Our customers are site engineers and soil surveyors who check soft, fine-grained ground before building or compacting. They need a soil penetrometer that one person carries, pushes in by hand and reads on the spot.

1. We expect to sell 500 a year. It is a mid-priced professional instrument: cost matters, but less than trust in the reading.
2. It must show cone resistance directly, from 0 to 70 kg/cm², and hold the highest reading until reset. No batteries.
3. The cone must have a 60° point and a 1.5 cm² base, to suit the charts that customers use.
4. Soil friction along the shaft must stay out of the reading. Error at full scale: 2% at most.
5. It must carry a push of 250 lbf (1,112 N), shared by two hands, without lasting damage.
6. It must reach 550 mm deep as delivered. Rod joints must be 3/8-16 UNC and take a 7/16 in wrench, as in customers' kits, so that rods can be added for tests to 8 m.
7. Mass: 2.6 kg at most. Assembled, it must fit a case measuring 850 x 400 x 170 mm inside. The grips must span at least 320 mm for gloved hands.
8. It works in wet, silty ground from -10 to 60 °C. The user must be able to reset zero in the field with a screwdriver.
9. The readout must be legible from above during the push and guarded against sideways knocks, with at least 10 mm of free space around it.
10. We have saws, lathes, mills, grinding, sheet-metal cutting and forming, welding and an assembly bench. Outside firms supply castings, mouldings, heat treatment, plating, coating and catalogue parts.

**Design reasoning**

**What the push does**

1. **Full scale is 1,030 N.** That is 70 kg/cm² on 1.5 cm². The greatest push, 1,112 N, is 108% of scale. Each hand gives 556 N; I take it 108.5 mm out from the handle's root, which makes 60 N m there.

**Keeping friction out of the reading**

2. **Two rods, one inside the other.** With a single 12.7 mm rod, soil adhesion of only 10 kPa over 600 mm adds 240 N, or 16 kg/cm². So an outer tube takes the friction back to the hands, and a loose inner rod carries only the cone's force.

3. **The tube is the column.** The inner rod, Ø4.76 x 631.8 mm, would buckle alone at about 120 N (π²EI/L², I = 25 mm⁴). It leans on the tube's Ø5 bore. The tube, Ø12.7, has I = 1,246 mm⁴ and holds about 4.5 kN over the 750 mm from point to handles, if the hands steady the top. It is 42CrMo4, and slimmer than the Ø13.82 cone.

**Turning force into a reading**

4. **Oil and a pressure gauge.** A proving ring is the real alternative. One of 40 mm radius and 25 mm width that yields 1 mm at full scale is 2.8 mm thick and stressed to about 390 MPa. It needs spring steel and its own calibration, and uneven hands would twist it. Oil lets a bought gauge do the measuring.

5. **Piston area equals cone area.** The Ø13.8 bore has 149.6 mm² and the cone 150.0 mm², a ratio of 0.997. Oil pressure is then cone resistance, and a standard 70 kg/cm² dial reads directly. A Ø20 piston would lower the pressure, but its bore, run straight through, would break into the handle holes, whose floors lie 8.4 mm from the axis.

6. **Gauge behind the body, dial up.** Standing on top, the same gauge would bring the height to about 855 mm, beyond the case, and would face forward. Behind, it is read from above and leaves the top free for the zero screw. It comes with a red peak pointer and reset knob.

**Stroke, heat and zero**

7. **5 mm up, 1 mm down.** Full scale takes an estimated 1.6 mm with the rod supplied. Another 7.4 m of inner rod shortens by 1,030 x 7,400 / (17.8 x 193,000) = 2.2 mm, so 3.8 mm is used at 8 m. The 1 mm drop takes warm oil: an estimated 0.013 mm per kelvin, or 0.9 mm over 70 K. The 303 inner rod outgrows the steel tube by about 0.2 mm more, so the full 70 K needs 1.1 mm.

8. **The zero screw is a second piston.** One turn of M16 x 1 moves 0.15 cm³. A collar seats two turns below flush, before the screw can overload the gauge, unless warm oil has already used up the drop; against that, too, the body needs the relief valve that it lacks. Its O-ring's friction keeps the setting. While the cone is free to drop, the piston can follow this screw, so the pointer may hardly move. The pointer's zero is therefore set at the gauge, by a slotted adjuster in the back of its case.

9. **Standard seals.** Both 10 x 2 O-rings sit in Ø10.5 grooves, 1.65 mm deep to the bore, and are squeezed 17.5% before stretch.

**The head and the hands**

10. **Aluminium hexagon body.** 6061-T6 bar, 50.8 mm across flats, gives the handle joints two parallel faces. In steel its roughly 165 cm³ would add 0.85 kg and break the mass limit. Casting needs tooling and risks pores at 74 bar. The thinnest wall, 1.5 mm behind each handle hole, sees about 75 MPa as an Ø11 plate (0.75pr²/t²).

11. **Handles clamped on studs.** An M12 stud alone in bending would see nearly 490 MPa, so the handle's face must carry the moment. Tightening to 35 N m would keep it shut only to about 57 N m, so the handles get 50 N m: about 20.8 kN, which holds to about 82 N m. The stud then sees about 260 MPa, pull and twist together, and the body's thread about 60 MPa in shear. Set screws aren't rated for pull, so the studs are A2-70, which yields at 450 MPa; 6061-T6 yields in shear at about 160 MPa.

12. **A strap guards the gauge.** The 2.5 x 30 mm steel strap is held by the same two joints and clears the bezel by 13.7 mm. Round the gauge it is 38 mm high: at 30 mm, the bezel would stand 3.5 mm above its edge and the knob 6 mm.

**The point**

13. **A hollow cone on a guiding nose.** The cone's mantle overlaps the holder's nose by 10 mm at rest, takes side loads and shelters a wiper ring. For a stone on the flank I allow 700 N sideways: 700 x 31 / 75.5 = 287 MPa at the nose's root.

14. **Plain pilots at the rod joints.** A Ø9.75 pilot in a reamed Ø9.8 socket keeps bending out of the 3/8-16 thread. From that same stone the holder's pilot would see 700 x 43 / 84 = 358 MPa if its shoulder gave no help.

**Making 500 a year**

- Body: saw, turn from both ends, ream, tap and mill; anodise with bore and threads masked. The bore is straight, with lead-ins for the seals.
- Handles: bright bar, faced, tapped and anodised.
- Guard: laser cut, bent, rolled, zinc plated and powder coated, with both faces masked where the handles clamp it, as the coat would creep and let the clamping force fade. One thickness, with bends at 4 mm inside radius.
- Piston and zero screw: brass bar, with seal diameter and groove cut in one chucking.
- Insert and cone holder: 420 stainless bar, tempered as sold, so nothing distorts after threading.
- Outer rod: drawn tube, tempered as sold, threaded, then phosphated and oiled.
- Adapters, one for each end of a kit rod: short pieces of the same tube with the same flats, one end like the outer rod's, the other plain 3/8-16.
- Inner rod: centreless-ground 303 bar, cut and chamfered.
- Cone: 420, turned with stock left on, hardened and ground.
- Cone stem: hexagon bar, which stays as the head; 303 in the model, to be replaced by a stronger steel.
- Bought: gauge, O-rings, wiper, M12 studs, bleed ball and bleed screw.

**Order of assembly**

1. Slide the guard into its recesses and leave it 6 mm out. Fully home, it would be struck by the bezel as the gauge turns.
2. Screw in the gauge with thread tape, dial up, and push the guard home.
3. Fit both studs with thread locker, then the handles, tightened to 50 N m.
4. Push in the piston with its O-ring from below and screw in the insert with thread locker. Fit the bleed ball and screw.
5. Put the wiper and greased cone on the holder. Screw the stem into the cone from above, with thread locker.
6. Screw the holder into the outer rod, slide in the oiled inner rod and join the probe to the insert.
7. Fill under vacuum. Run in the zero screw with the bleed screw eased, to one turn below flush. Tighten the bleed screw and back the zero screw off to flush.

**Check against the brief**

- Volume: met; no process needs costly tooling. Price: not costed.
- Direct reading, 0 to 70 kg/cm², peak held, no batteries: met.
- Cone, 60° and 1.5 cm²: met.
- Friction kept out: met for the shaft. The 18 mm behind the cone's land move with the cone and would add about 7 N at 10 kPa.
- Error of 2%: missed. Seal drag is an estimated 32 N at full scale, so the dial reads about 3% low. The piston needs a lower-friction seal; its drag and the wiper's have to be measured, and with the gauge's own error must stay within 2%.
- Push of 1,112 N: to be tested. The cone stem's narrow shoulder would see 262 MPa if its thread took no share, and annealed 303 yields at about 240 MPa, so the stem has to be of a stronger steel. The handle joints would open under the 60 N m if settling cost them more than a quarter of their clamping force.
- Reach: met, 659 mm below the insert. Wrench size: met, with flats 11 mm apart for 7/16 in (11.1 mm). Thread: 3/8-16 UNC, but open for customers' rods until the adapters are drawn. An added rod needs the same reamed socket to seat on the Ø9.75 pilot, and plain kit rods have none. So two adapters to plain 3/8-16 come with the instrument, with inner rod cut to the length of the customer's rods and a short piece for the length that the adapters add. Their plain joints leave bending to the thread: to be tested. They serve only kit rods whose bore guides the inner rod as closely as the tube's. For solid or wider ones we sell hollow rods like the outer rod, each with a 610 mm inner rod. Tests to 8 m: stroke suffices on paper, but a push from the surface doesn't: 10 kPa on 8 m of rod would take 3.2 kN. In a bored hole, unguided rods would buckle at about 40 N. Whether customers bore first has to be asked, and guides for the rods worked out.
- Mass: met, 2.3 kg. Case: met, 773 x 361 x 147 mm. Grip span: met, 361 mm.
- -10 to 60 °C: missed by estimate, as oil and rods need 1.1 mm of drop and have 1 mm. The cone stem has to be longer and the inner rod as much shorter; then to be tested. Silt sealing: to be tested.
- Zero by screwdriver: met, by the adjuster in the back of the gauge, which is reached from below. A gauge with one may cost more.
- Readout: legible from above, with 13.7 mm of free space: met. Sideways knocks: met, as the guard's edge round the gauge stands 4.5 mm above the bezel and 2 mm above the knob. A blow from above is not covered, nor is one from below, where the zero adjuster's head stands 2 mm past the guard's edge.

Trade-offs I accept: changing the gauge means removing handles and studs. The handles are smooth, and the rod has only 1.6 mm of wall beside its female thread and 1.45 mm around the socket.

Not accepted: there is no relief valve. A full push takes the gauge 8% past its scale, which it has to bear even with a valve, but nothing shields it from a harder one. If the bleed screw is left shut during filling, the zero screw's last three turns would overload the gauge, which could burst. The body needs a relief valve that opens above the 74 bar of a full push and below what the gauge can bear. Its seat, setting and outlet have to be worked out: it must not weep at 74 bar, nor spray the user when it opens. Once it has opened, the head must be refilled: short of oil, the cone can meet its holder before full scale, and the dial then reads low.

The model that follows has no relief valve, no lower-friction seal on the piston and no adapters yet. All three hold up its release: the valve for safety, the seal and the adapters for the brief. So do the cone stem's steel and length.

design.py (build123d, millimetres) builds the pieces and their assembly, and ends with product, the parts list, where each made piece names the folder of its shop programs. Its other words: bodies: what moves as one, the first standing still; joins: how the copies of a body hold; joints: a tree, each at 0 in the pose drawn; holds_by: the pair that keeps a setting, or hand, or load; stops: copies that meet at the end of a range; followers: pushed along until they touch; order: each copy with the way it comes from, and how far; show: about six seconds of the product at work; stands: false if it is held, hung or bolted down; comes_out: pulls right out; pushed: stays until it is moved on; digs: goes into the ground; carries: the load of its use; yearly: how many are made in a year; spec: the ratings, loads, sizes and flows of such a product; lead: screwed in along its way; aside: pushed off its place meanwhile; tolerances: datums, sizes and fits that matter, by piece.

FILE: design.py
"""Hand-pushed hydraulic cone penetrometer, 0 to 70 kg/cm2, held upright on its point.

The soil pushes the cone, the inner rod and the piston up against oil. Piston and cone have
the same area, so the gauge reads the cone's resistance; shaft friction stays in the outer rod.
"""
from math import cos, pi, radians, sin, sqrt, tan

from build123d import *


# Ratings
FULL_SCALE = 70  # kg/cm2
MAX_PUSH = 1112  # newtons
TRAVEL = 5  # until the cone meets its holder; full scale takes 1.6, and 4.1 with rods for 9.1 m
DROP = 1  # until the cone hangs on its stem's head: room for the oil to swell by 70 K
FLOAT = 3  # the piston stands so far above the insert, so that the zero screw takes up the rods' slack
FULL_STROKE = 1  # the oil that the gauge swallows at full scale, as stroke of the piston
DRILL_POINT = 118

# Threads: major diameter, pitch, tap drill
ROD_THREAD, ROD_PITCH, ROD_CORE = 9.525, 25.4 / 16, 8  # 3/8-16 UNC
PORT_THREAD, PORT_PITCH, PORT_CORE = 13.16, 25.4 / 19, 11.5
ZERO_THREAD, ZERO_PITCH, ZERO_CORE = 16, 1, 15
HANDLE_THREAD, HANDLE_PITCH, HANDLE_CORE = 12, 1, 11
INSERT_THREAD, INSERT_PITCH, INSERT_CORE = 20, 1.5, 18.5
BLEED_THREAD, BLEED_PITCH, BLEED_CORE = 5, 0.8, 4.2
STEM_THREAD, STEM_PITCH, STEM_CORE = 4, 0.7, 3.3

# Body; levels are depths below its top face
BODY_HEX = 50.8
BODY_FLATS = 49  # across the two milled corners
BODY_L = 108
CROWN_D, CROWN_ANGLE = 49, 20  # the chamfer round the top
FOOT_D, TAPER_ANGLE = 31, 13
BORE = 13.8  # 1.5 cm2, like the cone
LEAD_IN, LEAD_L = 15, 1.8  # for the O-rings, at both ends of the bore
MOUTH = 0.5  # countersink beyond a thread
ZERO_TAP, ZERO_DRILL = 12.5, 14
INSERT_TAP, INSERT_DEPTH = 23.5, 26
HANDLE_LEVEL, PORT_LEVEL = 23, 30
HANDLE_TAP, HANDLE_DRILL = 13, 14.5  # leaves 1.5 mm of wall to the oil
PORT_TAP, PORT_DRILL = 14, 16  # 11 of full thread
BLEED_L, BLEED_TAP, BLEED_DRILL = 8, 9.5, 11
PASSAGE, BALL_D = 2.5, 4  # the bleed screw presses the ball on the passage's mouth
RECESS_PLAY = 0.8  # beside the guard

# Handles and guard
HANDLE_D, HANDLE_L, HANDLE_ROUND = 25.4, 155, 2.5
STUD_L, STUD_IN_BODY, GRIP_TAP, GRIP_DRILL = 30, 11.5, 18, 21
GUARD_T, GUARD_W, GUARD_D, GUARD_Y = 2.5, 30, 103, 71
GUARD_FLARE, GUARD_BEND, GUARD_TAIL = 40, 4, 14.5
GUARD_HOLE = HANDLE_THREAD + 1
GUARD_SLID = 6  # it stands so far out of its place while the gauge is screwed in
GUARD_RISE, RISE_Y = 8, 50  # it is so much higher round the gauge, to top the knob; the lines of the rise's two ends meet at RISE_Y
SEAT = BODY_HEX / 2 - GUARD_T  # floor of the recesses

# Seals: O-rings 10 x 2 on piston and zero screw, and 7.5 x 1 as the cone's wiper
ORING_BORE, ORING_CORD, GROOVE_W = 10, 2, 2.7
PISTON_GROOVE_D = ZERO_GROOVE_D = 10.5  # the standard hydraulic gland for a 2 mm cord, 1.65 deep
WIPER_BORE, WIPER_CORD = 7.5, 1
WIPER_GROOVE, WIPER_GROOVE_D, WIPER_GROOVE_W = 5.5, 7.8, 1.4  # from the holder's tip; squeezed 15%
PLUNGER_D = BORE - 0.08
PISTON_LAND, ZERO_GROOVE = 2.2, 18.5  # from the top to the piston's groove, and to the middle of the screw's
EDGE = 0.5  # usual chamfer

# Zero screw, piston and insert; screw and piston end just short of the passage, so that there is little oil to swell
ZERO_L, ZERO_THREAD_L = 26, 8  # a short plug thread, 6 MPa in shear
ZERO_TRIM, ZERO_COLLAR = 2, 14.6
SLOT_W, SLOT_DEPTH = 1, 2
PISTON_L, PISTON_SEAT_D = 42, 5
INSERT_L, INSERT_NOSE_D, INSERT_FLATS = 32, 17, 14
INSERT_PILOT_D, INSERT_PILOT_L = 18, 5

# Probe
ROD_D, ROD_BORE, ROD_L = 12.7, 5, 610
SOCKET_D, SOCKET_L = 9.8, 6  # reamed, ahead of each female thread
ROD_PILOT_D, ROD_PILOT_L = SOCKET_D - 0.05, 3.5  # a plain pilot in that socket keeps bending out of the thread
ROD_STUD_L, ROD_THREAD_L, ROD_ROOT = 17, 12.5, 0.5
ROD_TAP, ROD_DRILL = 21, 29
WRENCH = 11  # takes a 7/16 in wrench
FLATS_BELOW, FLATS_L = 10, 12
INNER_D, INNER_L = 4.76, 631.8
CONE_D, CONE_ANGLE, CONE_TIP, CONE_LAND = 13.82, 60, 0.6, 1.5
CONE_L, CONE_FLOOR, MANTLE_BORE = 31, 16, 9.5  # the mantle slides over the holder's nose and covers the stroke
RIM_D, RIM_L, RIM_EDGE = 10.9, 2.5, 0.2  # its bevelled rim scrapes the nose
CONE_TAP, CONE_DRILL, CONE_MOUTH, FLOOR_ROUND = 8, 9.5, 0.1, 0.5
NOSE_D, NOSE_L, NOSE_TAPER_L = MANTLE_BORE - 0.06, 16, 4
HOLDER_L, HOLDER_BORE = 28, 5.1  # up to its shoulder
STEM_D, STEM_HEX, STEM_HEAD_L = 4.8, 6, 4
STEM_THREAD_L, STEM_NECK, STEM_RELIEF = 6, 3, 1.5

# Gauge, a bought unit; heights are from the axis of its stem
GAUGE_Y = 73.5  # from the body's axis to the dial's middle
CASE_D, CASE_BACK, CASE_FRONT, CASE_ROUND = 63, 8, 22, 2
BEZEL_D, BEZEL_TOP, BEZEL_H, BEZEL_ROUND = 65.5, 25.5, 5.5, 3
WINDOW_D, WINDOW_T = 55, 2
SQUARE, SQUARE_END, STEM_END, STEM_BORE = 14, 38, 58.5, 3
DIAL_D, DIAL_Z, DIAL_T = 58, 18, 0.8
SCALE_R, SWEEP, ZERO_ANGLE = 25, 270, 225
TICK, LONG_TICK = (2.3, 0.3), (4, 0.5)  # length and width
TICK_DEPTH, LONG_EVERY = 0.3, 5
STOP_R, STOP_D = 16, 1  # the pin that the pointer rests on
DIAL_SCREW_R, DIAL_SCREW_ANGLES = 26.5, (90, 234, 306)
DIAL_SCREW = (2.8, 0.7, 1.6, 0.35, 4)  # head's diameter and height; thread's diameter, pitch and length
FILL_SCREW, FILL_Z = (4.5, 3.5, 3, 0.5, 5), 12
ADJUSTER, ADJUSTER_Y = (6, 2, 3, 0.5, 5), 10  # sets the pointer's zero, from the back of the case
HAND_T, HAND_L, HAND_ROOT, HAND_TIP, HUB_D, ARBOR_D = 0.4, 25, 1.8, 0.5, 5, 2
POINTER_Z, TAIL_L, TAIL_W = 19.8, 10, 8
PEAK_Z, PEAK_READING = 21, 7.5
TAB_R, TAB_L = 12, 1.5  # the tab hangs beside the red pointer, so that both pointers read alike
KNOB_D, KNOB_H = 12.5, 4
PEAK_TURN = SWEEP * PEAK_READING / FULL_SCALE

# Heights above the floor
HOLDER_Z = CONE_FLOOR + TRAVEL
ROD_Z = HOLDER_Z + HOLDER_L
STEM_L = ROD_Z + ROD_STUD_L + DROP - CONE_FLOOR
INNER_Z = CONE_FLOOR + STEM_L + STEM_HEAD_L
INSERT_Z = ROD_Z + ROD_L
PISTON_Z = INSERT_Z + INSERT_L + FLOAT
TOP_Z = INSERT_Z + INSERT_L - INSERT_DEPTH + BODY_L
HANDLE_Z = TOP_Z - HANDLE_LEVEL
PORT_Z = TOP_Z - PORT_LEVEL

# Sizes that follow from the others
MAX_BAR = 10 * MAX_PUSH / (pi * BORE ** 2 / 4)
BALL_DEPTH = BLEED_DRILL + (BLEED_CORE - PASSAGE) / 2 / tan(radians(DRILL_POINT / 2)) - sqrt(BALL_D ** 2 - PASSAGE ** 2) / 2
BALL_Y = BALL_DEPTH - BODY_FLATS / 2
PISTON_SEAT = INNER_Z + INNER_L - PISTON_Z
PISTON_GROOVE = PISTON_L - PISTON_LAND - GROOVE_W / 2
LEAD_SLOPE = LEAD_L / (LEAD_IN - BORE)
COLLAR_END = ZERO_DRILL - ZERO_TRIM + (LEAD_IN - ZERO_COLLAR) * LEAD_SLOPE
COLLAR_SEAT_L = (ZERO_COLLAR - PLUNGER_D) * LEAD_SLOPE
POINT_L = (CONE_D - CONE_TIP) / 2 / tan(radians(CONE_ANGLE / 2))
CORNER_R = BODY_HEX / 2 / cos(radians(30))
CROWN_H = (CORNER_R - CROWN_D / 2) * tan(radians(CROWN_ANGLE))
TAPER_L = (CORNER_R - FOOT_D / 2) / tan(radians(TAPER_ANGLE))
LOOP_R = GUARD_D / 2 - GUARD_T
LOOP_START = (LOOP_R * cos(radians(GUARD_FLARE)), GUARD_Y - LOOP_R * sin(radians(GUARD_FLARE)))
KNEE_Y = LOOP_START[1] - (LOOP_START[0] - SEAT) / tan(radians(GUARD_FLARE))

UP = (Align.CENTER, Align.CENTER, Align.MIN)
DOWN = (Align.CENTER, Align.CENTER, Align.MAX)


def drill_point(d):
    return d / 2 / tan(radians(DRILL_POINT / 2))


def tapped(thread, pitch, core, tap, drill, point=0, mouth=MOUTH):
    """A countersunk tapped hole, sunk from z = 0."""
    with BuildPart(mode=Mode.PRIVATE) as hole:
        with BuildSketch(Plane.XZ):
            Polygon((0, 0), (thread / 2 + mouth, 0), (thread / 2, -mouth), (thread / 2, -tap), (core / 2, -tap),
                    (core / 2, -drill), (0, -drill - point), align=None)
        revolve(axis=Axis.Z)
    return hole.part


def ring_groove(outer, inner, z, width):
    with BuildPart(Plane.XY.offset(z), mode=Mode.PRIVATE) as ring:
        Cylinder(outer / 2, width)
        Cylinder(inner / 2, width, mode=Mode.SUBTRACT)
    return ring.part


def make_body():
    """Its top lies on z = 0; the gauge is on +x and the handles are on the y axis."""
    with BuildPart() as body:
        with BuildSketch():
            RegularPolygon(BODY_HEX / 2, 6, major_radius=False)
            Rectangle(BODY_FLATS, 2 * BODY_HEX, mode=Mode.INTERSECT)
        extrude(amount=-BODY_L)
        with BuildSketch(Plane.XZ):  # crown and taper
            Polygon((0, 0), (CROWN_D / 2, 0), (CORNER_R, -CROWN_H), (CORNER_R, TAPER_L - BODY_L),
                    (FOOT_D / 2, -BODY_L), (0, -BODY_L), align=None)
        revolve(axis=Axis.Z, mode=Mode.INTERSECT)
        # oil bore, with the zero screw's thread above and the insert's below
        Hole(BORE / 2)
        add(tapped(ZERO_THREAD, ZERO_PITCH, ZERO_CORE, ZERO_TAP, ZERO_DRILL), mode=Mode.SUBTRACT)
        with Locations(Plane((0, 0, -BODY_L), z_dir=(0, 0, -1))):
            add(tapped(INSERT_THREAD, INSERT_PITCH, INSERT_CORE, INSERT_TAP, INSERT_DEPTH), mode=Mode.SUBTRACT)
        with Locations((0, 0, -ZERO_DRILL)):
            Cone(BORE / 2, LEAD_IN / 2, LEAD_L, align=DOWN, mode=Mode.SUBTRACT)
        with Locations((0, 0, INSERT_DEPTH - BODY_L)):
            Cone(LEAD_IN / 2, BORE / 2, LEAD_L, align=UP, mode=Mode.SUBTRACT)
        # recesses for the guard's ends, and blind holes for the handles
        with Locations(*[Plane((0, side * SEAT, -HANDLE_LEVEL), (1, 0, 0), (0, side, 0)) for side in (1, -1)]):
            Box(BODY_HEX, GUARD_W + RECESS_PLAY, GUARD_T, align=UP, mode=Mode.SUBTRACT)
            add(tapped(HANDLE_THREAD, HANDLE_PITCH, HANDLE_CORE, HANDLE_TAP, HANDLE_DRILL), mode=Mode.SUBTRACT)
        # gauge port, Rp 1/4, and bleed screw, on one cross drilling
        with Locations(Plane((BODY_FLATS / 2, 0, -PORT_LEVEL), z_dir=(1, 0, 0))):
            add(tapped(PORT_THREAD, PORT_PITCH, PORT_CORE, PORT_TAP, PORT_DRILL), mode=Mode.SUBTRACT)
            Hole(PASSAGE / 2)
        with Locations(Plane((-BODY_FLATS / 2, 0, -PORT_LEVEL), z_dir=(-1, 0, 0))):
            add(tapped(BLEED_THREAD, BLEED_PITCH, BLEED_CORE, BLEED_TAP, BLEED_DRILL, drill_point(BLEED_CORE)), mode=Mode.SUBTRACT)
    return body.part


def make_handle():
    """The end that clamps the guard lies on z = 0."""
    with BuildPart() as handle:
        Cylinder(HANDLE_D / 2, HANDLE_L, align=UP)
        fillet(handle.edges().group_by(Axis.Z)[-1], HANDLE_ROUND)
        chamfer(handle.edges().group_by(Axis.Z)[0], EDGE)
        with Locations(Plane.YX):  # for the stud
            add(tapped(HANDLE_THREAD, HANDLE_PITCH, HANDLE_CORE, GRIP_TAP, GRIP_DRILL, drill_point(HANDLE_CORE)), mode=Mode.SUBTRACT)
    return handle.part


def make_guard():
    """A strap round the gauge; the handles' axis is the x axis."""
    with BuildPart() as guard:
        with BuildSketch():
            with BuildLine():
                leg = FilletPolyline((SEAT, -GUARD_TAIL), (SEAT, KNEE_Y), LOOP_START, radius=GUARD_BEND + GUARD_T)
                mirror(leg, Plane.YZ)
                CenterArc((0, GUARD_Y), LOOP_R, -GUARD_FLARE, 180 + 2 * GUARD_FLARE)
                offset(amount=GUARD_T, side=Side.RIGHT)
            make_face()
        extrude(amount=GUARD_W / 2, both=True)
        extrude(guard.faces().sort_by(Axis.Z)[-1], amount=GUARD_RISE)
        low = RISE_Y - GUARD_D * tan(radians(GUARD_FLARE))
        with BuildSketch(Plane.XY.offset(GUARD_W / 2)):  # no rise at the body and the bends; its ends are square to the strap
            Polygon((0, RISE_Y), (-GUARD_D, low), (GUARD_D, low), align=None)
        extrude(amount=GUARD_RISE, mode=Mode.SUBTRACT)
        with Locations(Plane.YZ):
            Hole(GUARD_HOLE / 2)
    return guard.part


def make_zero_screw():
    """Fill plug, which also sets the cone's drop; its top lies on z = 0."""
    with BuildPart() as screw:
        Cylinder(ZERO_THREAD / 2, ZERO_THREAD_L, align=DOWN)
        chamfer(screw.edges().group_by(Axis.Z)[-1], EDGE)
        chamfer(screw.edges().group_by(Axis.Z)[0], (ZERO_THREAD - ZERO_COLLAR) / 2)
        Cylinder(ZERO_COLLAR / 2, COLLAR_END, align=DOWN)
        with Locations((0, 0, -COLLAR_END)):
            Cone(PLUNGER_D / 2, ZERO_COLLAR / 2, COLLAR_SEAT_L, align=DOWN)
        Cylinder(PLUNGER_D / 2, ZERO_L, align=DOWN)
        chamfer(screw.edges().group_by(Axis.Z)[0], EDGE)
        add(ring_groove(PLUNGER_D, ZERO_GROOVE_D, -ZERO_GROOVE, GROOVE_W), mode=Mode.SUBTRACT)
        Box(ZERO_THREAD, SLOT_W, SLOT_DEPTH, align=DOWN, mode=Mode.SUBTRACT)
    return screw.part


def make_piston():
    with BuildPart() as piston:
        Cylinder(PLUNGER_D / 2, PISTON_L, align=UP)
        chamfer(piston.edges().filter_by(GeomType.CIRCLE), EDGE)
        add(ring_groove(PLUNGER_D, PISTON_GROOVE_D, PISTON_GROOVE, GROOVE_W), mode=Mode.SUBTRACT)
        with Locations(Plane.YX):  # flat-bottomed seat for the inner rod
            CounterSinkHole(PISTON_SEAT_D / 2, PISTON_SEAT_D / 2 + 2 * EDGE, PISTON_SEAT, 90)
    return piston.part


def rod_stud():
    """A 3/8-16 UNC stud with a plain pilot, standing on its shoulder at z = 0."""
    with BuildPart(mode=Mode.PRIVATE) as stud:
        Cylinder(ROD_D / 2, EDGE, align=DOWN)
        Cylinder(ROD_PILOT_D / 2, ROD_PILOT_L, align=UP)
        fillet(stud.edges().filter_by_position(Axis.Z, 0, 0).sort_by(SortBy.RADIUS)[0], ROD_ROOT)
        with Locations((0, 0, ROD_PILOT_L)):
            Cone(ROD_PILOT_D / 2, ROD_THREAD / 2, EDGE, align=UP)
        Cylinder(ROD_THREAD / 2, ROD_STUD_L, align=UP)
        chamfer(stud.edges().group_by(Axis.Z)[-1], 2 * EDGE)
    return stud.part


def rod_socket(drill, point=0):
    """The 3/8-16 UNC hole for that stud, rising from z = 0."""
    with BuildPart(mode=Mode.PRIVATE) as socket:
        Cylinder(SOCKET_D / 2, SOCKET_L, align=UP)
        Cone(SOCKET_D / 2 + MOUTH, SOCKET_D / 2, MOUTH, align=UP)
        with Locations(Plane.YX):
            add(tapped(ROD_THREAD, ROD_PITCH, ROD_CORE, ROD_TAP, drill, point))
    return socket.part


def wrench_flats(across, z, length):
    """Cuts two flats, from z upward."""
    with BuildPart(Plane.XY.offset(z), mode=Mode.PRIVATE) as flats:
        with GridLocations(2 * across, 0, 2, 1):
            Box(across, across, length, align=UP)
    return flats.part


def make_insert():
    """Takes the outer rod (3/8-16 UNC) below, and keeps the piston in when the probe is off."""
    with BuildPart() as insert:
        with Locations((0, 0, INSERT_L - INSERT_DEPTH)):
            Cylinder(INSERT_THREAD / 2, INSERT_DEPTH - INSERT_PILOT_L, align=UP)
        chamfer(insert.edges().filter_by(GeomType.CIRCLE), (INSERT_THREAD - INSERT_PILOT_D) / 2)
        with Locations((0, 0, INSERT_L)):
            Cylinder(INSERT_PILOT_D / 2, INSERT_PILOT_L, align=DOWN)
        Cylinder(INSERT_NOSE_D / 2, INSERT_L - INSERT_DEPTH, align=UP)
        ends = insert.edges().group_by(Axis.Z)
        chamfer(ends[0] + ends[-1], EDGE)
        add(wrench_flats(INSERT_FLATS, 0, INSERT_L - INSERT_DEPTH), mode=Mode.SUBTRACT)
        add(rod_socket(INSERT_L), mode=Mode.SUBTRACT)
    return insert.part


def make_outer_rod():
    with BuildPart() as rod:
        Cylinder(ROD_D / 2, ROD_L, align=UP)
        with Locations((0, 0, ROD_L)):
            add(rod_stud())
        add(wrench_flats(WRENCH, ROD_L - FLATS_BELOW - FLATS_L, FLATS_L), mode=Mode.SUBTRACT)
        Hole(ROD_BORE / 2)
        add(rod_socket(ROD_DRILL, drill_point(ROD_CORE)), mode=Mode.SUBTRACT)  # for the holder or an extension rod
    return rod.part


def make_inner_rod():
    with BuildPart() as rod:
        Cylinder(INNER_D / 2, INNER_L, align=UP)
        chamfer(rod.edges().filter_by(GeomType.CIRCLE), EDGE)
    return rod.part


def make_cone_holder():
    """Its nose guides the cone's mantle and carries the wiper; the nose's tip lies on z = 0."""
    with BuildPart() as holder:
        Cylinder(NOSE_D / 2, NOSE_L, align=UP)
        chamfer(holder.edges().group_by(Axis.Z)[0], EDGE)
        add(ring_groove(NOSE_D, WIPER_GROOVE_D, WIPER_GROOVE, WIPER_GROOVE_W), mode=Mode.SUBTRACT)
        with Locations((0, 0, NOSE_L)):
            Cone(NOSE_D / 2, ROD_D / 2, NOSE_TAPER_L, align=UP)
        with Locations((0, 0, HOLDER_L)):
            Cylinder(ROD_D / 2, HOLDER_L - NOSE_L - NOSE_TAPER_L, align=DOWN)
            add(rod_stud())
        add(wrench_flats(WRENCH, 0, HOLDER_L), mode=Mode.SUBTRACT)
        Hole(HOLDER_BORE / 2)
    return holder.part


def make_cone():
    """60 degree point, land and hollow mantle."""
    land_end = POINT_L + CONE_LAND
    with BuildPart() as cone:
        with BuildSketch(Plane.XZ):
            Polygon((0, 0), (CONE_TIP / 2, 0), (CONE_D / 2, POINT_L), (CONE_D / 2, land_end),
                    (ROD_D / 2, land_end + (CONE_D - ROD_D) / 2), (ROD_D / 2, CONE_L - RIM_L), (RIM_D / 2, CONE_L),
                    (0, CONE_L), align=None)
        revolve(axis=Axis.Z)
        with Locations((0, 0, CONE_L)):
            CounterSinkHole(MANTLE_BORE / 2, MANTLE_BORE / 2 + RIM_EDGE, CONE_L - CONE_FLOOR, 90)
        fillet(cone.edges().filter_by_position(Axis.Z, CONE_FLOOR, CONE_FLOOR), FLOOR_ROUND)
        with Locations((0, 0, CONE_FLOOR)):  # for the stem
            add(tapped(STEM_THREAD, STEM_PITCH, STEM_CORE, CONE_TAP, CONE_DRILL, drill_point(STEM_CORE), CONE_MOUTH), mode=Mode.SUBTRACT)
    return cone.part

def make_cone_stem():
    """Pushes the inner rod, and keeps the cone on the holder by its head; its shoulder lies on z = 0."""
    with BuildPart() as stem:
        Cylinder(STEM_THREAD / 2, STEM_THREAD_L, align=DOWN)
        chamfer(stem.edges().group_by(Axis.Z)[0], EDGE)
        add(ring_groove(STEM_THREAD, STEM_NECK, -STEM_RELIEF / 2, STEM_RELIEF), mode=Mode.SUBTRACT)
        Cylinder(STEM_D / 2, STEM_L, align=UP)
        with BuildSketch(Plane.XY.offset(STEM_L)):
            RegularPolygon(STEM_HEX / 2, 6, major_radius=False)
        extrude(amount=STEM_HEAD_L)
    return stem.part


# Bought parts

def make_o_ring(bore, cord):
    with BuildPart() as ring:
        Torus((bore + cord) / 2, cord / 2)
    return ring.part


def make_ball():
    with BuildPart() as ball:
        Sphere(BALL_D / 2)
    return ball.part


def make_set_screw(d, length):
    with BuildPart() as screw:
        Cylinder(d / 2, length, align=DOWN)
        chamfer(screw.edges().group_by(Axis.Z)[0], EDGE)
        with BuildSketch():
            RegularPolygon(d / 4, 6, major_radius=False)
        extrude(amount=-d / 2, mode=Mode.SUBTRACT)
    return screw.part


# The gauge: origin on the stem's axis under the dial's middle, stem toward -y.
# Its Bourdon tube, link, sector, pinion, hairspring and glycerin are inside the case, which is drawn solid

DIAL_SCREW_PLACES = [Rot(Z=angle) * Pos(DIAL_SCREW_R, 0, DIAL_Z + DIAL_T) for angle in DIAL_SCREW_ANGLES]
FILL_PLACE = Location((-CASE_D / 2, 0, FILL_Z), (0, -90, 0))
ADJUSTER_PLACE = Location((0, ADJUSTER_Y, -CASE_BACK), (180, 0, 0))


def make_gauge_case():
    with BuildPart() as case:
        with Locations((0, 0, -CASE_BACK)):
            Cylinder(CASE_D / 2, CASE_BACK + CASE_FRONT, align=UP)
        fillet(case.edges().group_by(Axis.Z)[0], CASE_ROUND)
        with Locations((0, 0, DIAL_Z)):
            Cylinder(DIAL_D / 2, CASE_FRONT, align=UP, mode=Mode.SUBTRACT)
        with Locations(*DIAL_SCREW_PLACES):
            Hole(DIAL_SCREW[2] / 2, DIAL_SCREW[4] + 2)
        with Locations(FILL_PLACE):
            Hole(FILL_SCREW[2] / 2, FILL_SCREW[4] + 2)
        with Locations(ADJUSTER_PLACE):
            Hole(ADJUSTER[2] / 2, ADJUSTER[4] + 2)
        with Locations(Plane.XZ):  # spanner flats and R 1/4 stem
            Box(SQUARE, SQUARE, SQUARE_END, align=UP)
            Cylinder(PORT_THREAD / 2, STEM_END, align=UP)
        chamfer(case.edges().group_by(Axis.Y)[0], 2 * EDGE)
        with Locations(Plane.XZ.offset(STEM_END)):
            Hole(STEM_BORE / 2, STEM_END - CASE_D / 2)
    return case.part

def make_gauge_bezel():
    with BuildPart() as bezel:
        with Locations((0, 0, BEZEL_TOP)):
            Cylinder(BEZEL_D / 2, BEZEL_H, align=DOWN)
            fillet(bezel.edges().group_by(Axis.Z)[-1], BEZEL_ROUND)
            CounterSinkHole(WINDOW_D / 2, WINDOW_D / 2 + 2 * EDGE, counter_sink_angle=90)
        Cylinder(CASE_D / 2, CASE_FRONT + WINDOW_T, align=UP, mode=Mode.SUBTRACT)
    return bezel.part


def make_gauge_window():
    with BuildPart(Plane.XY.offset(CASE_FRONT)) as window:
        Cylinder(CASE_D / 2, WINDOW_T, align=UP)
        Hole(ARBOR_D / 2)
    return window.part


def needle_edge(r):
    """Half the width of a hand, at r from its arbor."""
    return (HAND_ROOT + (HAND_TIP - HAND_ROOT) * r / HAND_L) / 2


def make_gauge_dial():
    with BuildPart(Plane.XY.offset(DIAL_Z)) as dial:
        Cylinder(DIAL_D / 2, DIAL_T, align=UP)
        Hole(ARBOR_D / 2 + 0.1)
        with Locations(*DIAL_SCREW_PLACES):
            Hole(DIAL_SCREW[2] / 2 + 0.1)
        with BuildSketch(Plane.XY.offset(DIAL_Z + DIAL_T)):  # a tick for each kg/cm2
            for size, step in ((TICK, 1), (LONG_TICK, LONG_EVERY)):
                with PolarLocations(SCALE_R, FULL_SCALE // step + 1, ZERO_ANGLE - SWEEP, SWEEP, endpoint=True):
                    Rectangle(*size, align=(Align.MAX, Align.CENTER))
        extrude(amount=-TICK_DEPTH, mode=Mode.SUBTRACT)
        with Locations(Rot(Z=ZERO_ANGLE) * Pos(STOP_R, needle_edge(STOP_R) + STOP_D / 2)):
            Cylinder(STOP_D / 2, POINTER_Z + HAND_T - DIAL_Z, align=UP)
    return dial.part


def make_gauge_screw(head_d, head_h, d, pitch, length):
    with BuildPart() as screw:
        Cylinder(head_d / 2, head_h, align=UP)
        fillet(screw.edges().group_by(Axis.Z)[-1], head_d / 5)
        Cylinder(d / 2, length, align=DOWN)
        with Locations((0, 0, head_h)):  # slot
            Box(2 * head_d, head_d / 5, head_h / 2, align=DOWN, mode=Mode.SUBTRACT)
    return screw.part


def needle(z):
    """A tapered hand on its hub, pointing along x."""
    with BuildPart(mode=Mode.PRIVATE) as hand:
        with BuildSketch(Plane.XY.offset(z)):
            Circle(HUB_D / 2)
            Polygon((0, -HAND_ROOT / 2), (HAND_L, -HAND_TIP / 2), (HAND_L, HAND_TIP / 2), (0, HAND_ROOT / 2), align=None)
        extrude(amount=HAND_T)
    return hand.part


def make_gauge_pointer():
    with BuildPart() as pointer:
        add(needle(POINTER_Z))
        with BuildSketch(Plane.XY.offset(POINTER_Z)):  # balancing tail
            Polygon((0, 0), (-TAIL_L, TAIL_W / 2), (-TAIL_L, -TAIL_W / 2), align=None)
            Circle(TAIL_L, mode=Mode.INTERSECT)
        extrude(amount=HAND_T)
        with Locations((0, 0, DIAL_Z)):
            Cylinder(ARBOR_D / 2, POINTER_Z - DIAL_Z, align=UP)
    return pointer.part


def make_gauge_peak_pointer():
    with BuildPart() as pointer:
        add(needle(PEAK_Z))
        Hole((ARBOR_D - 0.012) / 2)  # pressed onto the knob's arbor
        with Locations((TAB_R, -needle_edge(TAB_R) - HAND_T, PEAK_Z + HAND_T)):  # the black pointer pushes this tab
            Box(TAB_L, 2 * HAND_T, HAND_T, align=(Align.MIN, Align.MIN, Align.MAX))
            Box(TAB_L, HAND_T, PEAK_Z + HAND_T - POINTER_Z, align=(Align.MIN, Align.MIN, Align.MAX))
    return pointer.part


def make_gauge_knob():
    with BuildPart() as knob:
        with Locations((0, 0, CASE_FRONT + WINDOW_T)):
            Cylinder(KNOB_D / 2, KNOB_H, align=UP)
        fillet(knob.edges().group_by(Axis.Z)[-1], 2 * EDGE)
        with Locations((0, 0, PEAK_Z)):
            Cylinder(ARBOR_D / 2, KNOB_H, align=UP)
    return knob.part


if __name__ == "__main__":
    handle, stud = make_handle(), make_set_screw(HANDLE_THREAD, STUD_L)
    o_ring, dial_screw = make_o_ring(ORING_BORE, ORING_CORD), make_gauge_screw(*DIAL_SCREW)
    gauge = Location((0, GAUGE_Y, PORT_Z))
    assembly = Compound(children=[
        Location((0, 0, TOP_Z), (0, 0, 90)) * make_body(),  # Body-1
        Location((0, 0, HANDLE_Z)) * make_guard(),  # Guard-1
        *[Location((side * BODY_HEX / 2, 0, HANDLE_Z), (0, side * 90, 0)) * handle for side in (-1, 1)],  # Handle
        *[Location((side * (SEAT - STUD_IN_BODY + STUD_L), 0, HANDLE_Z), (0, side * 90, 0)) * stud for side in (-1, 1)],  # Handle stud
        Location((0, 0, TOP_Z)) * make_zero_screw(),  # Zero screw-1
        Location((0, 0, TOP_Z - ZERO_GROOVE)) * o_ring,  # O-ring-1
        Location((0, 0, PISTON_Z)) * make_piston(),  # Piston-1
        Location((0, 0, PISTON_Z + PISTON_GROOVE)) * o_ring,  # O-ring-2
        Location((0, 0, INSERT_Z)) * make_insert(),  # Insert-1
        Location((0, BALL_Y, PORT_Z)) * make_ball(),  # Bleed ball-1
        Location((0, BALL_Y - BALL_D / 2 - BLEED_L, PORT_Z), (90, 0, 0)) * make_set_screw(BLEED_THREAD, BLEED_L),  # Bleed screw-1
        Location((0, 0, ROD_Z)) * make_outer_rod(),  # Outer rod-1
        Location((0, 0, INNER_Z)) * make_inner_rod(),  # Inner rod-1
        Location((0, 0, HOLDER_Z)) * make_cone_holder(),  # Cone holder-1
        Location((0, 0, 0)) * make_cone(),  # Cone-1
        Location((0, 0, CONE_FLOOR)) * make_cone_stem(),  # Cone stem-1
        Location((0, 0, HOLDER_Z + WIPER_GROOVE)) * make_o_ring(WIPER_BORE, WIPER_CORD),  # Wiper ring-1
        gauge * make_gauge_case(),  # Gauge case-1
        gauge * make_gauge_bezel(),  # Gauge bezel-1
        gauge * make_gauge_window(),  # Gauge window-1
        gauge * make_gauge_dial(),  # Gauge dial-1
        *[gauge * place * dial_screw for place in DIAL_SCREW_PLACES],  # Gauge dial screw
        gauge * Rot(Z=ZERO_ANGLE) * make_gauge_pointer(),  # Gauge pointer-1
        gauge * Rot(Z=ZERO_ANGLE - PEAK_TURN) * make_gauge_peak_pointer(),  # Gauge peak pointer-1
        gauge * make_gauge_knob(),  # Gauge knob-1
        gauge * FILL_PLACE * make_gauge_screw(*FILL_SCREW),  # Gauge fill screw-1
        gauge * ADJUSTER_PLACE * make_gauge_screw(*ADJUSTER),  # Gauge zero adjuster-1
    ])


def thread(male, d, pitch, start, end):
    return {"male": male, "d": d, "pitch": pitch, "from": start, "to": end}


def axial(male, d, pitch, z0, z1):
    return thread(male, d, pitch, [0, 0, z0], [0, 0, z1])


def gauge_thread(screw, place=None):
    """The thread of a small screw, or of its hole at a place in the case."""
    d, pitch, length = screw[2:]
    if place is None:
        return axial(True, d, pitch, 0, -length)
    return thread(False, d, pitch, place.position, (place * Pos(Z=-length - 2)).position)


GAUGE = "pressure gauge 63 with peak pointer and zero adjuster in its back, glycerin filled, 0 to 70 kg/cm2 (69 bar), R1/4 below"
GAUGE_COPIES = ["Gauge case-1", "Gauge bezel-1", "Gauge window-1", "Gauge dial-1", "Gauge dial screw-1",
                "Gauge dial screw-2", "Gauge dial screw-3", "Gauge pointer-1", "Gauge peak pointer-1", "Gauge knob-1", "Gauge fill screw-1",
                "Gauge zero adjuster-1"]
DIAL_AT = [0, GAUGE_Y, PORT_Z + DIAL_Z]
HAND_X = BODY_HEX / 2 + 0.7 * HANDLE_L  # where a palm bears
ZERO_IN, ZERO_OUT = -360 * ZERO_TRIM / ZERO_PITCH, 360 * ZERO_THREAD_L / ZERO_PITCH
PEAK_RESET = -PEAK_TURN  # back against the black pointer at zero
SHOWN = 0.75

product = {
    "name": "Hydraulic static cone penetrometer for soil, hand held",
    "yearly": 500,
    "pieces": {
        "Body": {"folder": "body", "material": "aluminium 6061-T6", "finish": "black anodised", "threads": [
            axial(False, ZERO_THREAD, ZERO_PITCH, 0, -ZERO_TAP),
            thread(False, PORT_THREAD, PORT_PITCH, [BODY_FLATS / 2, 0, -PORT_LEVEL], [BODY_FLATS / 2 - PORT_TAP, 0, -PORT_LEVEL]),
            axial(False, INSERT_THREAD, INSERT_PITCH, -BODY_L, INSERT_TAP - BODY_L),
            *[thread(False, HANDLE_THREAD, HANDLE_PITCH, [0, side * SEAT, -HANDLE_LEVEL],
                     [0, side * (SEAT - HANDLE_TAP), -HANDLE_LEVEL]) for side in (-1, 1)]]},
        "Handle": {"folder": "handle", "material": "aluminium 6061-T6", "finish": "black anodised",
                   "threads": [axial(False, HANDLE_THREAD, HANDLE_PITCH, 0, GRIP_TAP)]},
        "Guard": {"folder": "guard", "material": "mild steel S235", "finish": "black paint"},  # powder over zinc, masked under the handles
        "Zero screw": {"folder": "zero_screw", "material": "brass C360", "finish": "brass",
                       "threads": [axial(True, ZERO_THREAD, ZERO_PITCH, 0, -ZERO_THREAD_L)]},
        "Piston": {"folder": "piston", "material": "brass C360", "finish": "brass"},
        "Insert": {"folder": "insert", "material": "stainless steel 420", "finish": "stainless steel", "threads": [
            axial(True, INSERT_THREAD, INSERT_PITCH, INSERT_L - INSERT_DEPTH, INSERT_L - INSERT_PILOT_L),
            axial(False, ROD_THREAD, ROD_PITCH, SOCKET_L, ROD_TAP)]},
        "Outer rod": {"folder": "outer_rod", "material": "alloy steel 42CrMo4", "finish": "blackened steel", "threads": [
            axial(True, ROD_THREAD, ROD_PITCH, ROD_L + ROD_STUD_L - ROD_THREAD_L, ROD_L + ROD_STUD_L),
            axial(False, ROD_THREAD, ROD_PITCH, SOCKET_L, ROD_TAP)]},
        "Inner rod": {"folder": "inner_rod", "material": "stainless steel 303", "finish": "stainless steel"},
        "Cone holder": {"folder": "cone_holder", "material": "stainless steel 420", "finish": "stainless steel", "threads": [
            axial(True, ROD_THREAD, ROD_PITCH, HOLDER_L + ROD_STUD_L - ROD_THREAD_L, HOLDER_L + ROD_STUD_L)]},
        "Cone": {"folder": "cone", "material": "stainless steel 420", "finish": "stainless steel",
                 "threads": [axial(False, STEM_THREAD, STEM_PITCH, CONE_FLOOR, CONE_FLOOR - CONE_TAP)]},
        "Cone stem": {"folder": "cone_stem", "material": "stainless steel 303", "finish": "stainless steel",
                      "threads": [axial(True, STEM_THREAD, STEM_PITCH, -STEM_RELIEF, -STEM_THREAD_L)]},
        "O-ring": {"bought": f"ORING {ORING_BORE}x{ORING_CORD}", "material": "rubber NBR", "finish": "black rubber"},
        "Wiper ring": {"bought": f"ORING {WIPER_BORE}x{WIPER_CORD}", "material": "rubber NBR", "finish": "black rubber"},
        "Handle stud": {"bought": f"stud with hexagon socket M{HANDLE_THREAD}x{HANDLE_PITCH} x {STUD_L}, A2-70", "material": "stainless steel 304",
                        "finish": "stainless steel", "threads": [axial(True, HANDLE_THREAD, HANDLE_PITCH, 0, -STUD_L)]},
        "Bleed ball": {"bought": f"BALL {BALL_D}", "finish": "stainless steel"},
        "Bleed screw": {"bought": f"ISO4026 M{BLEED_THREAD}x{BLEED_L}", "finish": "blackened steel"},
        "Gauge case": {"bought": GAUGE, "material": "brass", "finish": "brass", "grams": 300, "threads": [
            thread(True, PORT_THREAD, PORT_PITCH, [0, -SQUARE_END, 0], [0, -STEM_END, 0]),  # tapers 1:16
            *[gauge_thread(DIAL_SCREW, place) for place in DIAL_SCREW_PLACES], gauge_thread(FILL_SCREW, FILL_PLACE),
            gauge_thread(ADJUSTER, ADJUSTER_PLACE)]},
        "Gauge bezel": {"bought": GAUGE, "material": "brass", "finish": "polished brass"},
        "Gauge window": {"bought": GAUGE, "material": "PC", "finish": "clear", "grams": 7},
        "Gauge dial": {"bought": GAUGE, "material": "aluminium", "finish": "white paint", "grams": 5},
        "Gauge dial screw": {"bought": GAUGE, "material": "brass", "finish": "black paint", "threads": [gauge_thread(DIAL_SCREW)]},
        "Gauge pointer": {"bought": GAUGE, "material": "aluminium", "finish": "black paint", "grams": 0.2},
        "Gauge peak pointer": {"bought": GAUGE, "material": "aluminium", "finish": "red paint", "grams": 0.1},
        "Gauge knob": {"bought": GAUGE, "material": "brass", "finish": "polished brass", "grams": 5},
        "Gauge fill screw": {"bought": GAUGE, "material": "stainless steel", "finish": "stainless steel", "threads": [gauge_thread(FILL_SCREW)]},
        "Gauge zero adjuster": {"bought": GAUGE, "material": "stainless steel", "finish": "stainless steel", "threads": [gauge_thread(ADJUSTER)]},
    },
    "bodies": {
        "frame": ["Body-1"],
        "cone": ["Cone-1", "Cone stem-1"],
        "inner rod": ["Inner rod-1"],
        "piston": ["Piston-1", "O-ring-2"],
        "zero screw": ["Zero screw-1", "O-ring-1"],
        "pointer": ["Gauge pointer-1"],
        "peak pointer": ["Gauge peak pointer-1", "Gauge knob-1"],
    },
    "joins": [["Gauge bezel-1", "Gauge case-1", "crimp"], ["Gauge peak pointer-1", "Gauge knob-1", "press"]],
    "joints": [
        {"name": "cone", "type": "slide", "on": "frame", "moves": "cone", "at": [0, 0, ROD_Z], "axis": [0, 0, 1],
         "range": [-DROP, TRAVEL], "holds_by": "load"},
        {"name": "inner rod", "type": "slide", "on": "frame", "moves": "inner rod", "at": [0, 0, INSERT_Z], "axis": [0, 0, 1],
         "range": [-DROP, TRAVEL]},
        {"name": "piston", "type": "slide", "on": "frame", "moves": "piston", "at": [0, 0, PISTON_Z], "axis": [0, 0, 1],
         "range": [-FLOAT, TRAVEL]},
        {"name": "zero", "type": "screw", "on": "frame", "moves": "zero screw", "at": [0, 0, TOP_Z], "axis": [0, 0, 1],
         "pitch": ZERO_PITCH, "range": [ZERO_IN, ZERO_OUT], "comes_out": True, "holds_by": ["O-ring-1", "Body-1"]},
        {"name": "pointer", "type": "hinge", "on": "frame", "moves": "pointer", "at": DIAL_AT, "axis": [0, 0, -1],
         "range": [0, SWEEP], "holds_by": "load"},
        {"name": "peak", "type": "hinge", "on": "frame", "moves": "peak pointer", "at": DIAL_AT, "axis": [0, 0, -1],
         "range": [PEAK_RESET, PEAK_RESET + SWEEP],
         "holds_by": ["Gauge knob-1", "Gauge window-1"]},  # by the unit's friction seal on the knob's arbor
    ],
    "stops": [
        {"joint": "cone", "at": -DROP, "between": ["Cone stem-1", "Cone holder-1"]},
        {"joint": "cone", "at": TRAVEL, "between": ["Cone-1", "Cone holder-1"]},
        {"joint": "piston", "at": -FLOAT, "between": ["Piston-1", "Insert-1"]},  # with the probe off
        {"joint": "zero", "at": ZERO_IN, "between": ["Zero screw-1", "Body-1"]},
    ],
    "followers": [  # the Bourdon tube's spring pushes piston and inner rod back through the oil
        {"joint": "inner rod", "between": ["Inner rod-1", "Cone stem-1"], "toward": -1},
        {"joint": "piston", "between": ["Piston-1", "Inner rod-1"], "toward": -1},
        {"joint": "peak", "between": ["Gauge peak pointer-1", "Gauge pointer-1"], "pushed": True},
    ],
    "order": [
        {"put": ["Body-1"]},
        {"put": ["Guard-1"], "from": [0, 1, 0], "travel": 45},  # left loose in its recesses, so that the gauge has room to turn
        {"put": GAUGE_COPIES, "path": [[0, 10, 0], [0, 0, 50]], "lead": PORT_PITCH, "at": [0, 0, PORT_Z],
         "aside": {"Guard-1": [0, GUARD_SLID, 0]}},  # lowered into the loop and screwed in with thread tape; then the guard goes home
        {"put": ["Handle stud-1"], "from": [-1, 0, 0], "travel": 20},  # keyed in to depth, with thread locker
        {"put": ["Handle stud-2"], "from": [1, 0, 0], "travel": 20},
        {"put": ["Handle-1"], "from": [-1, 0, 0], "travel": 25},  # with thread locker, 50 N m by strap wrench
        {"put": ["Handle-2"], "from": [1, 0, 0], "travel": 25},
        {"group": "piston", "steps": [{"put": ["Piston-1"]}, {"put": ["O-ring-2"], "from": [0, 0, 1], "travel": 8}]},
        {"put": ["@piston"], "from": [0, 0, -1], "travel": 70},
        {"put": ["Insert-1"], "from": [0, 0, -1], "travel": 30},  # with thread locker, by its flats
        {"put": ["Bleed ball-1"], "from": [0, -1, 0], "travel": 15},
        {"put": ["Bleed screw-1"], "from": [0, -1, 0], "travel": 12},
        {"group": "probe", "steps": [
            {"put": ["Cone holder-1"]},
            {"put": ["Wiper ring-1"], "from": [0, 0, -1], "travel": 10},
            {"put": ["Cone-1"], "from": [0, 0, -1], "travel": 15},  # greased
            {"put": ["Cone stem-1"], "from": [0, 0, 1], "travel": 65},  # with thread locker
            {"put": ["Outer rod-1"], "from": [0, 0, 1], "travel": 30},
            {"put": ["Inner rod-1"], "from": [0, 0, 1], "travel": 620}]},  # oiled
        {"put": ["@probe"], "from": [0, 0, -1], "travel": 55},
        # Head and gauge are evacuated and filled to the brim through a filling plug, whose pin holds the piston down.
        # The zero screw goes in to one turn below flush, with the bleed screw eased and uppermost to let air and surplus oil out.
        # The bleed screw is tightened on its ball, without locker; backing the zero screw off to flush gives the cone its DROP.
        {"group": "zero screw", "steps": [{"put": ["Zero screw-1"]}, {"put": ["O-ring-1"], "from": [0, 0, -1], "travel": 12}]},
        {"put": ["@zero screw"], "from": [0, 0, 1], "travel": 30},
    ],
    "show": [
        {"move": {"peak": PEAK_RESET}, "seconds": 0.5},
        {"move": {"cone": SHOWN * FULL_STROKE, "pointer": SHOWN * SWEEP}, "seconds": 2},
        {"move": {"cone": 0, "pointer": 0}, "seconds": 1.5},
        {"move": {"peak": 0}, "seconds": 1},
        {"move": {"zero": 90}, "seconds": 0.5},
        {"move": {"zero": 0}, "seconds": 0.5},
    ],
    "carries": [{"on": ["Handle-1", "Handle-2"], "newtons": MAX_PUSH}],
    "spec": {
        "size": [2 * HANDLE_L + BODY_HEX, None, None],
        "grams": 2300,
        "use": "hand held, outdoor",
        "celsius": [-10, 60],
        "mates": [["Outer rod-1", "3/8-16"], ["Insert-1", "3/8-16"]],
        "loads": [{"in": "Body-1", "bar": MAX_BAR},
                  {"on": "Cone-1", "newtons": MAX_PUSH, "way": [0, 0, 1], "at": [0, 0, 0]},
                  *[{"on": copy, "newtons": MAX_PUSH / 2, "way": [0, 0, -1], "at": [side * HAND_X, 0, HANDLE_Z]}
                    for copy, side in (("Handle-1", -1), ("Handle-2", 1))]],
        "flows": [{"of": "oil", "bar": MAX_BAR, "in": [0, 0, PORT_Z],
                   "out": [0, GAUGE_Y - SQUARE_END, PORT_Z], "bore": 2}],
    },

    "tolerances": {
        "Body": {"general": "ISO 2768-mK", "features": [{"at": [0, 0, -BODY_L / 2], "d": BORE, "size": "H7", "ra": 0.8}]},
        "Piston": {"features": [{"at": [PLUNGER_D / 2, 0, PISTON_L / 2], "size": "h8"},
                                {"at": [PISTON_GROOVE_D / 2, 0, PISTON_GROOVE], "size": "h9"}]},
        "Zero screw": {"features": [{"at": [PLUNGER_D / 2, 0, 2 * EDGE - ZERO_L], "size": "h8"},
                                    {"at": [ZERO_GROOVE_D / 2, 0, -ZERO_GROOVE], "size": "h9"}]},
        "Cone holder": {"features": [{"at": [NOSE_D / 2, 0, NOSE_L / 2], "size": "h8"},
                                     {"at": [ROD_PILOT_D / 2, 0, HOLDER_L + ROD_PILOT_L / 2], "size": "h8"},
                                     {"at": [WIPER_GROOVE_D / 2, 0, WIPER_GROOVE], "size": "h9"}]},
        "Insert": {"features": [{"at": [SOCKET_D / 2, 0, SOCKET_L / 2], "size": "H8"}]},
        "Outer rod": {"datums": [[0, ROD_D / 2 - EDGE, 0]], "features": [
            {"at": [0, ROD_D / 2 - EDGE, ROD_L], "place": 0.15}, {"at": [SOCKET_D / 2, 0, SOCKET_L / 2], "size": "H8"},
            {"at": [ROD_PILOT_D / 2, 0, ROD_L + ROD_PILOT_L / 2], "size": "h8"}]},
        "Inner rod": {"datums": [[0, 0, 0]], "features": [{"at": [0, 0, INNER_L], "place": 0.15}]},
        "Cone": {"general": "ISO 2768-mK", "features": [{"at": [CONE_D / 2, 0, POINT_L + CONE_LAND / 2], "size": "js9"},
                                                        {"at": [MANTLE_BORE / 2, 0, CONE_L - RIM_L], "size": "H7"}]},
    },
    "stands": False,  # held by its handles
    "digs": ["Cone-1", "Cone stem-1", "Cone holder-1", "Wiper ring-1", "Outer rod-1"],
}
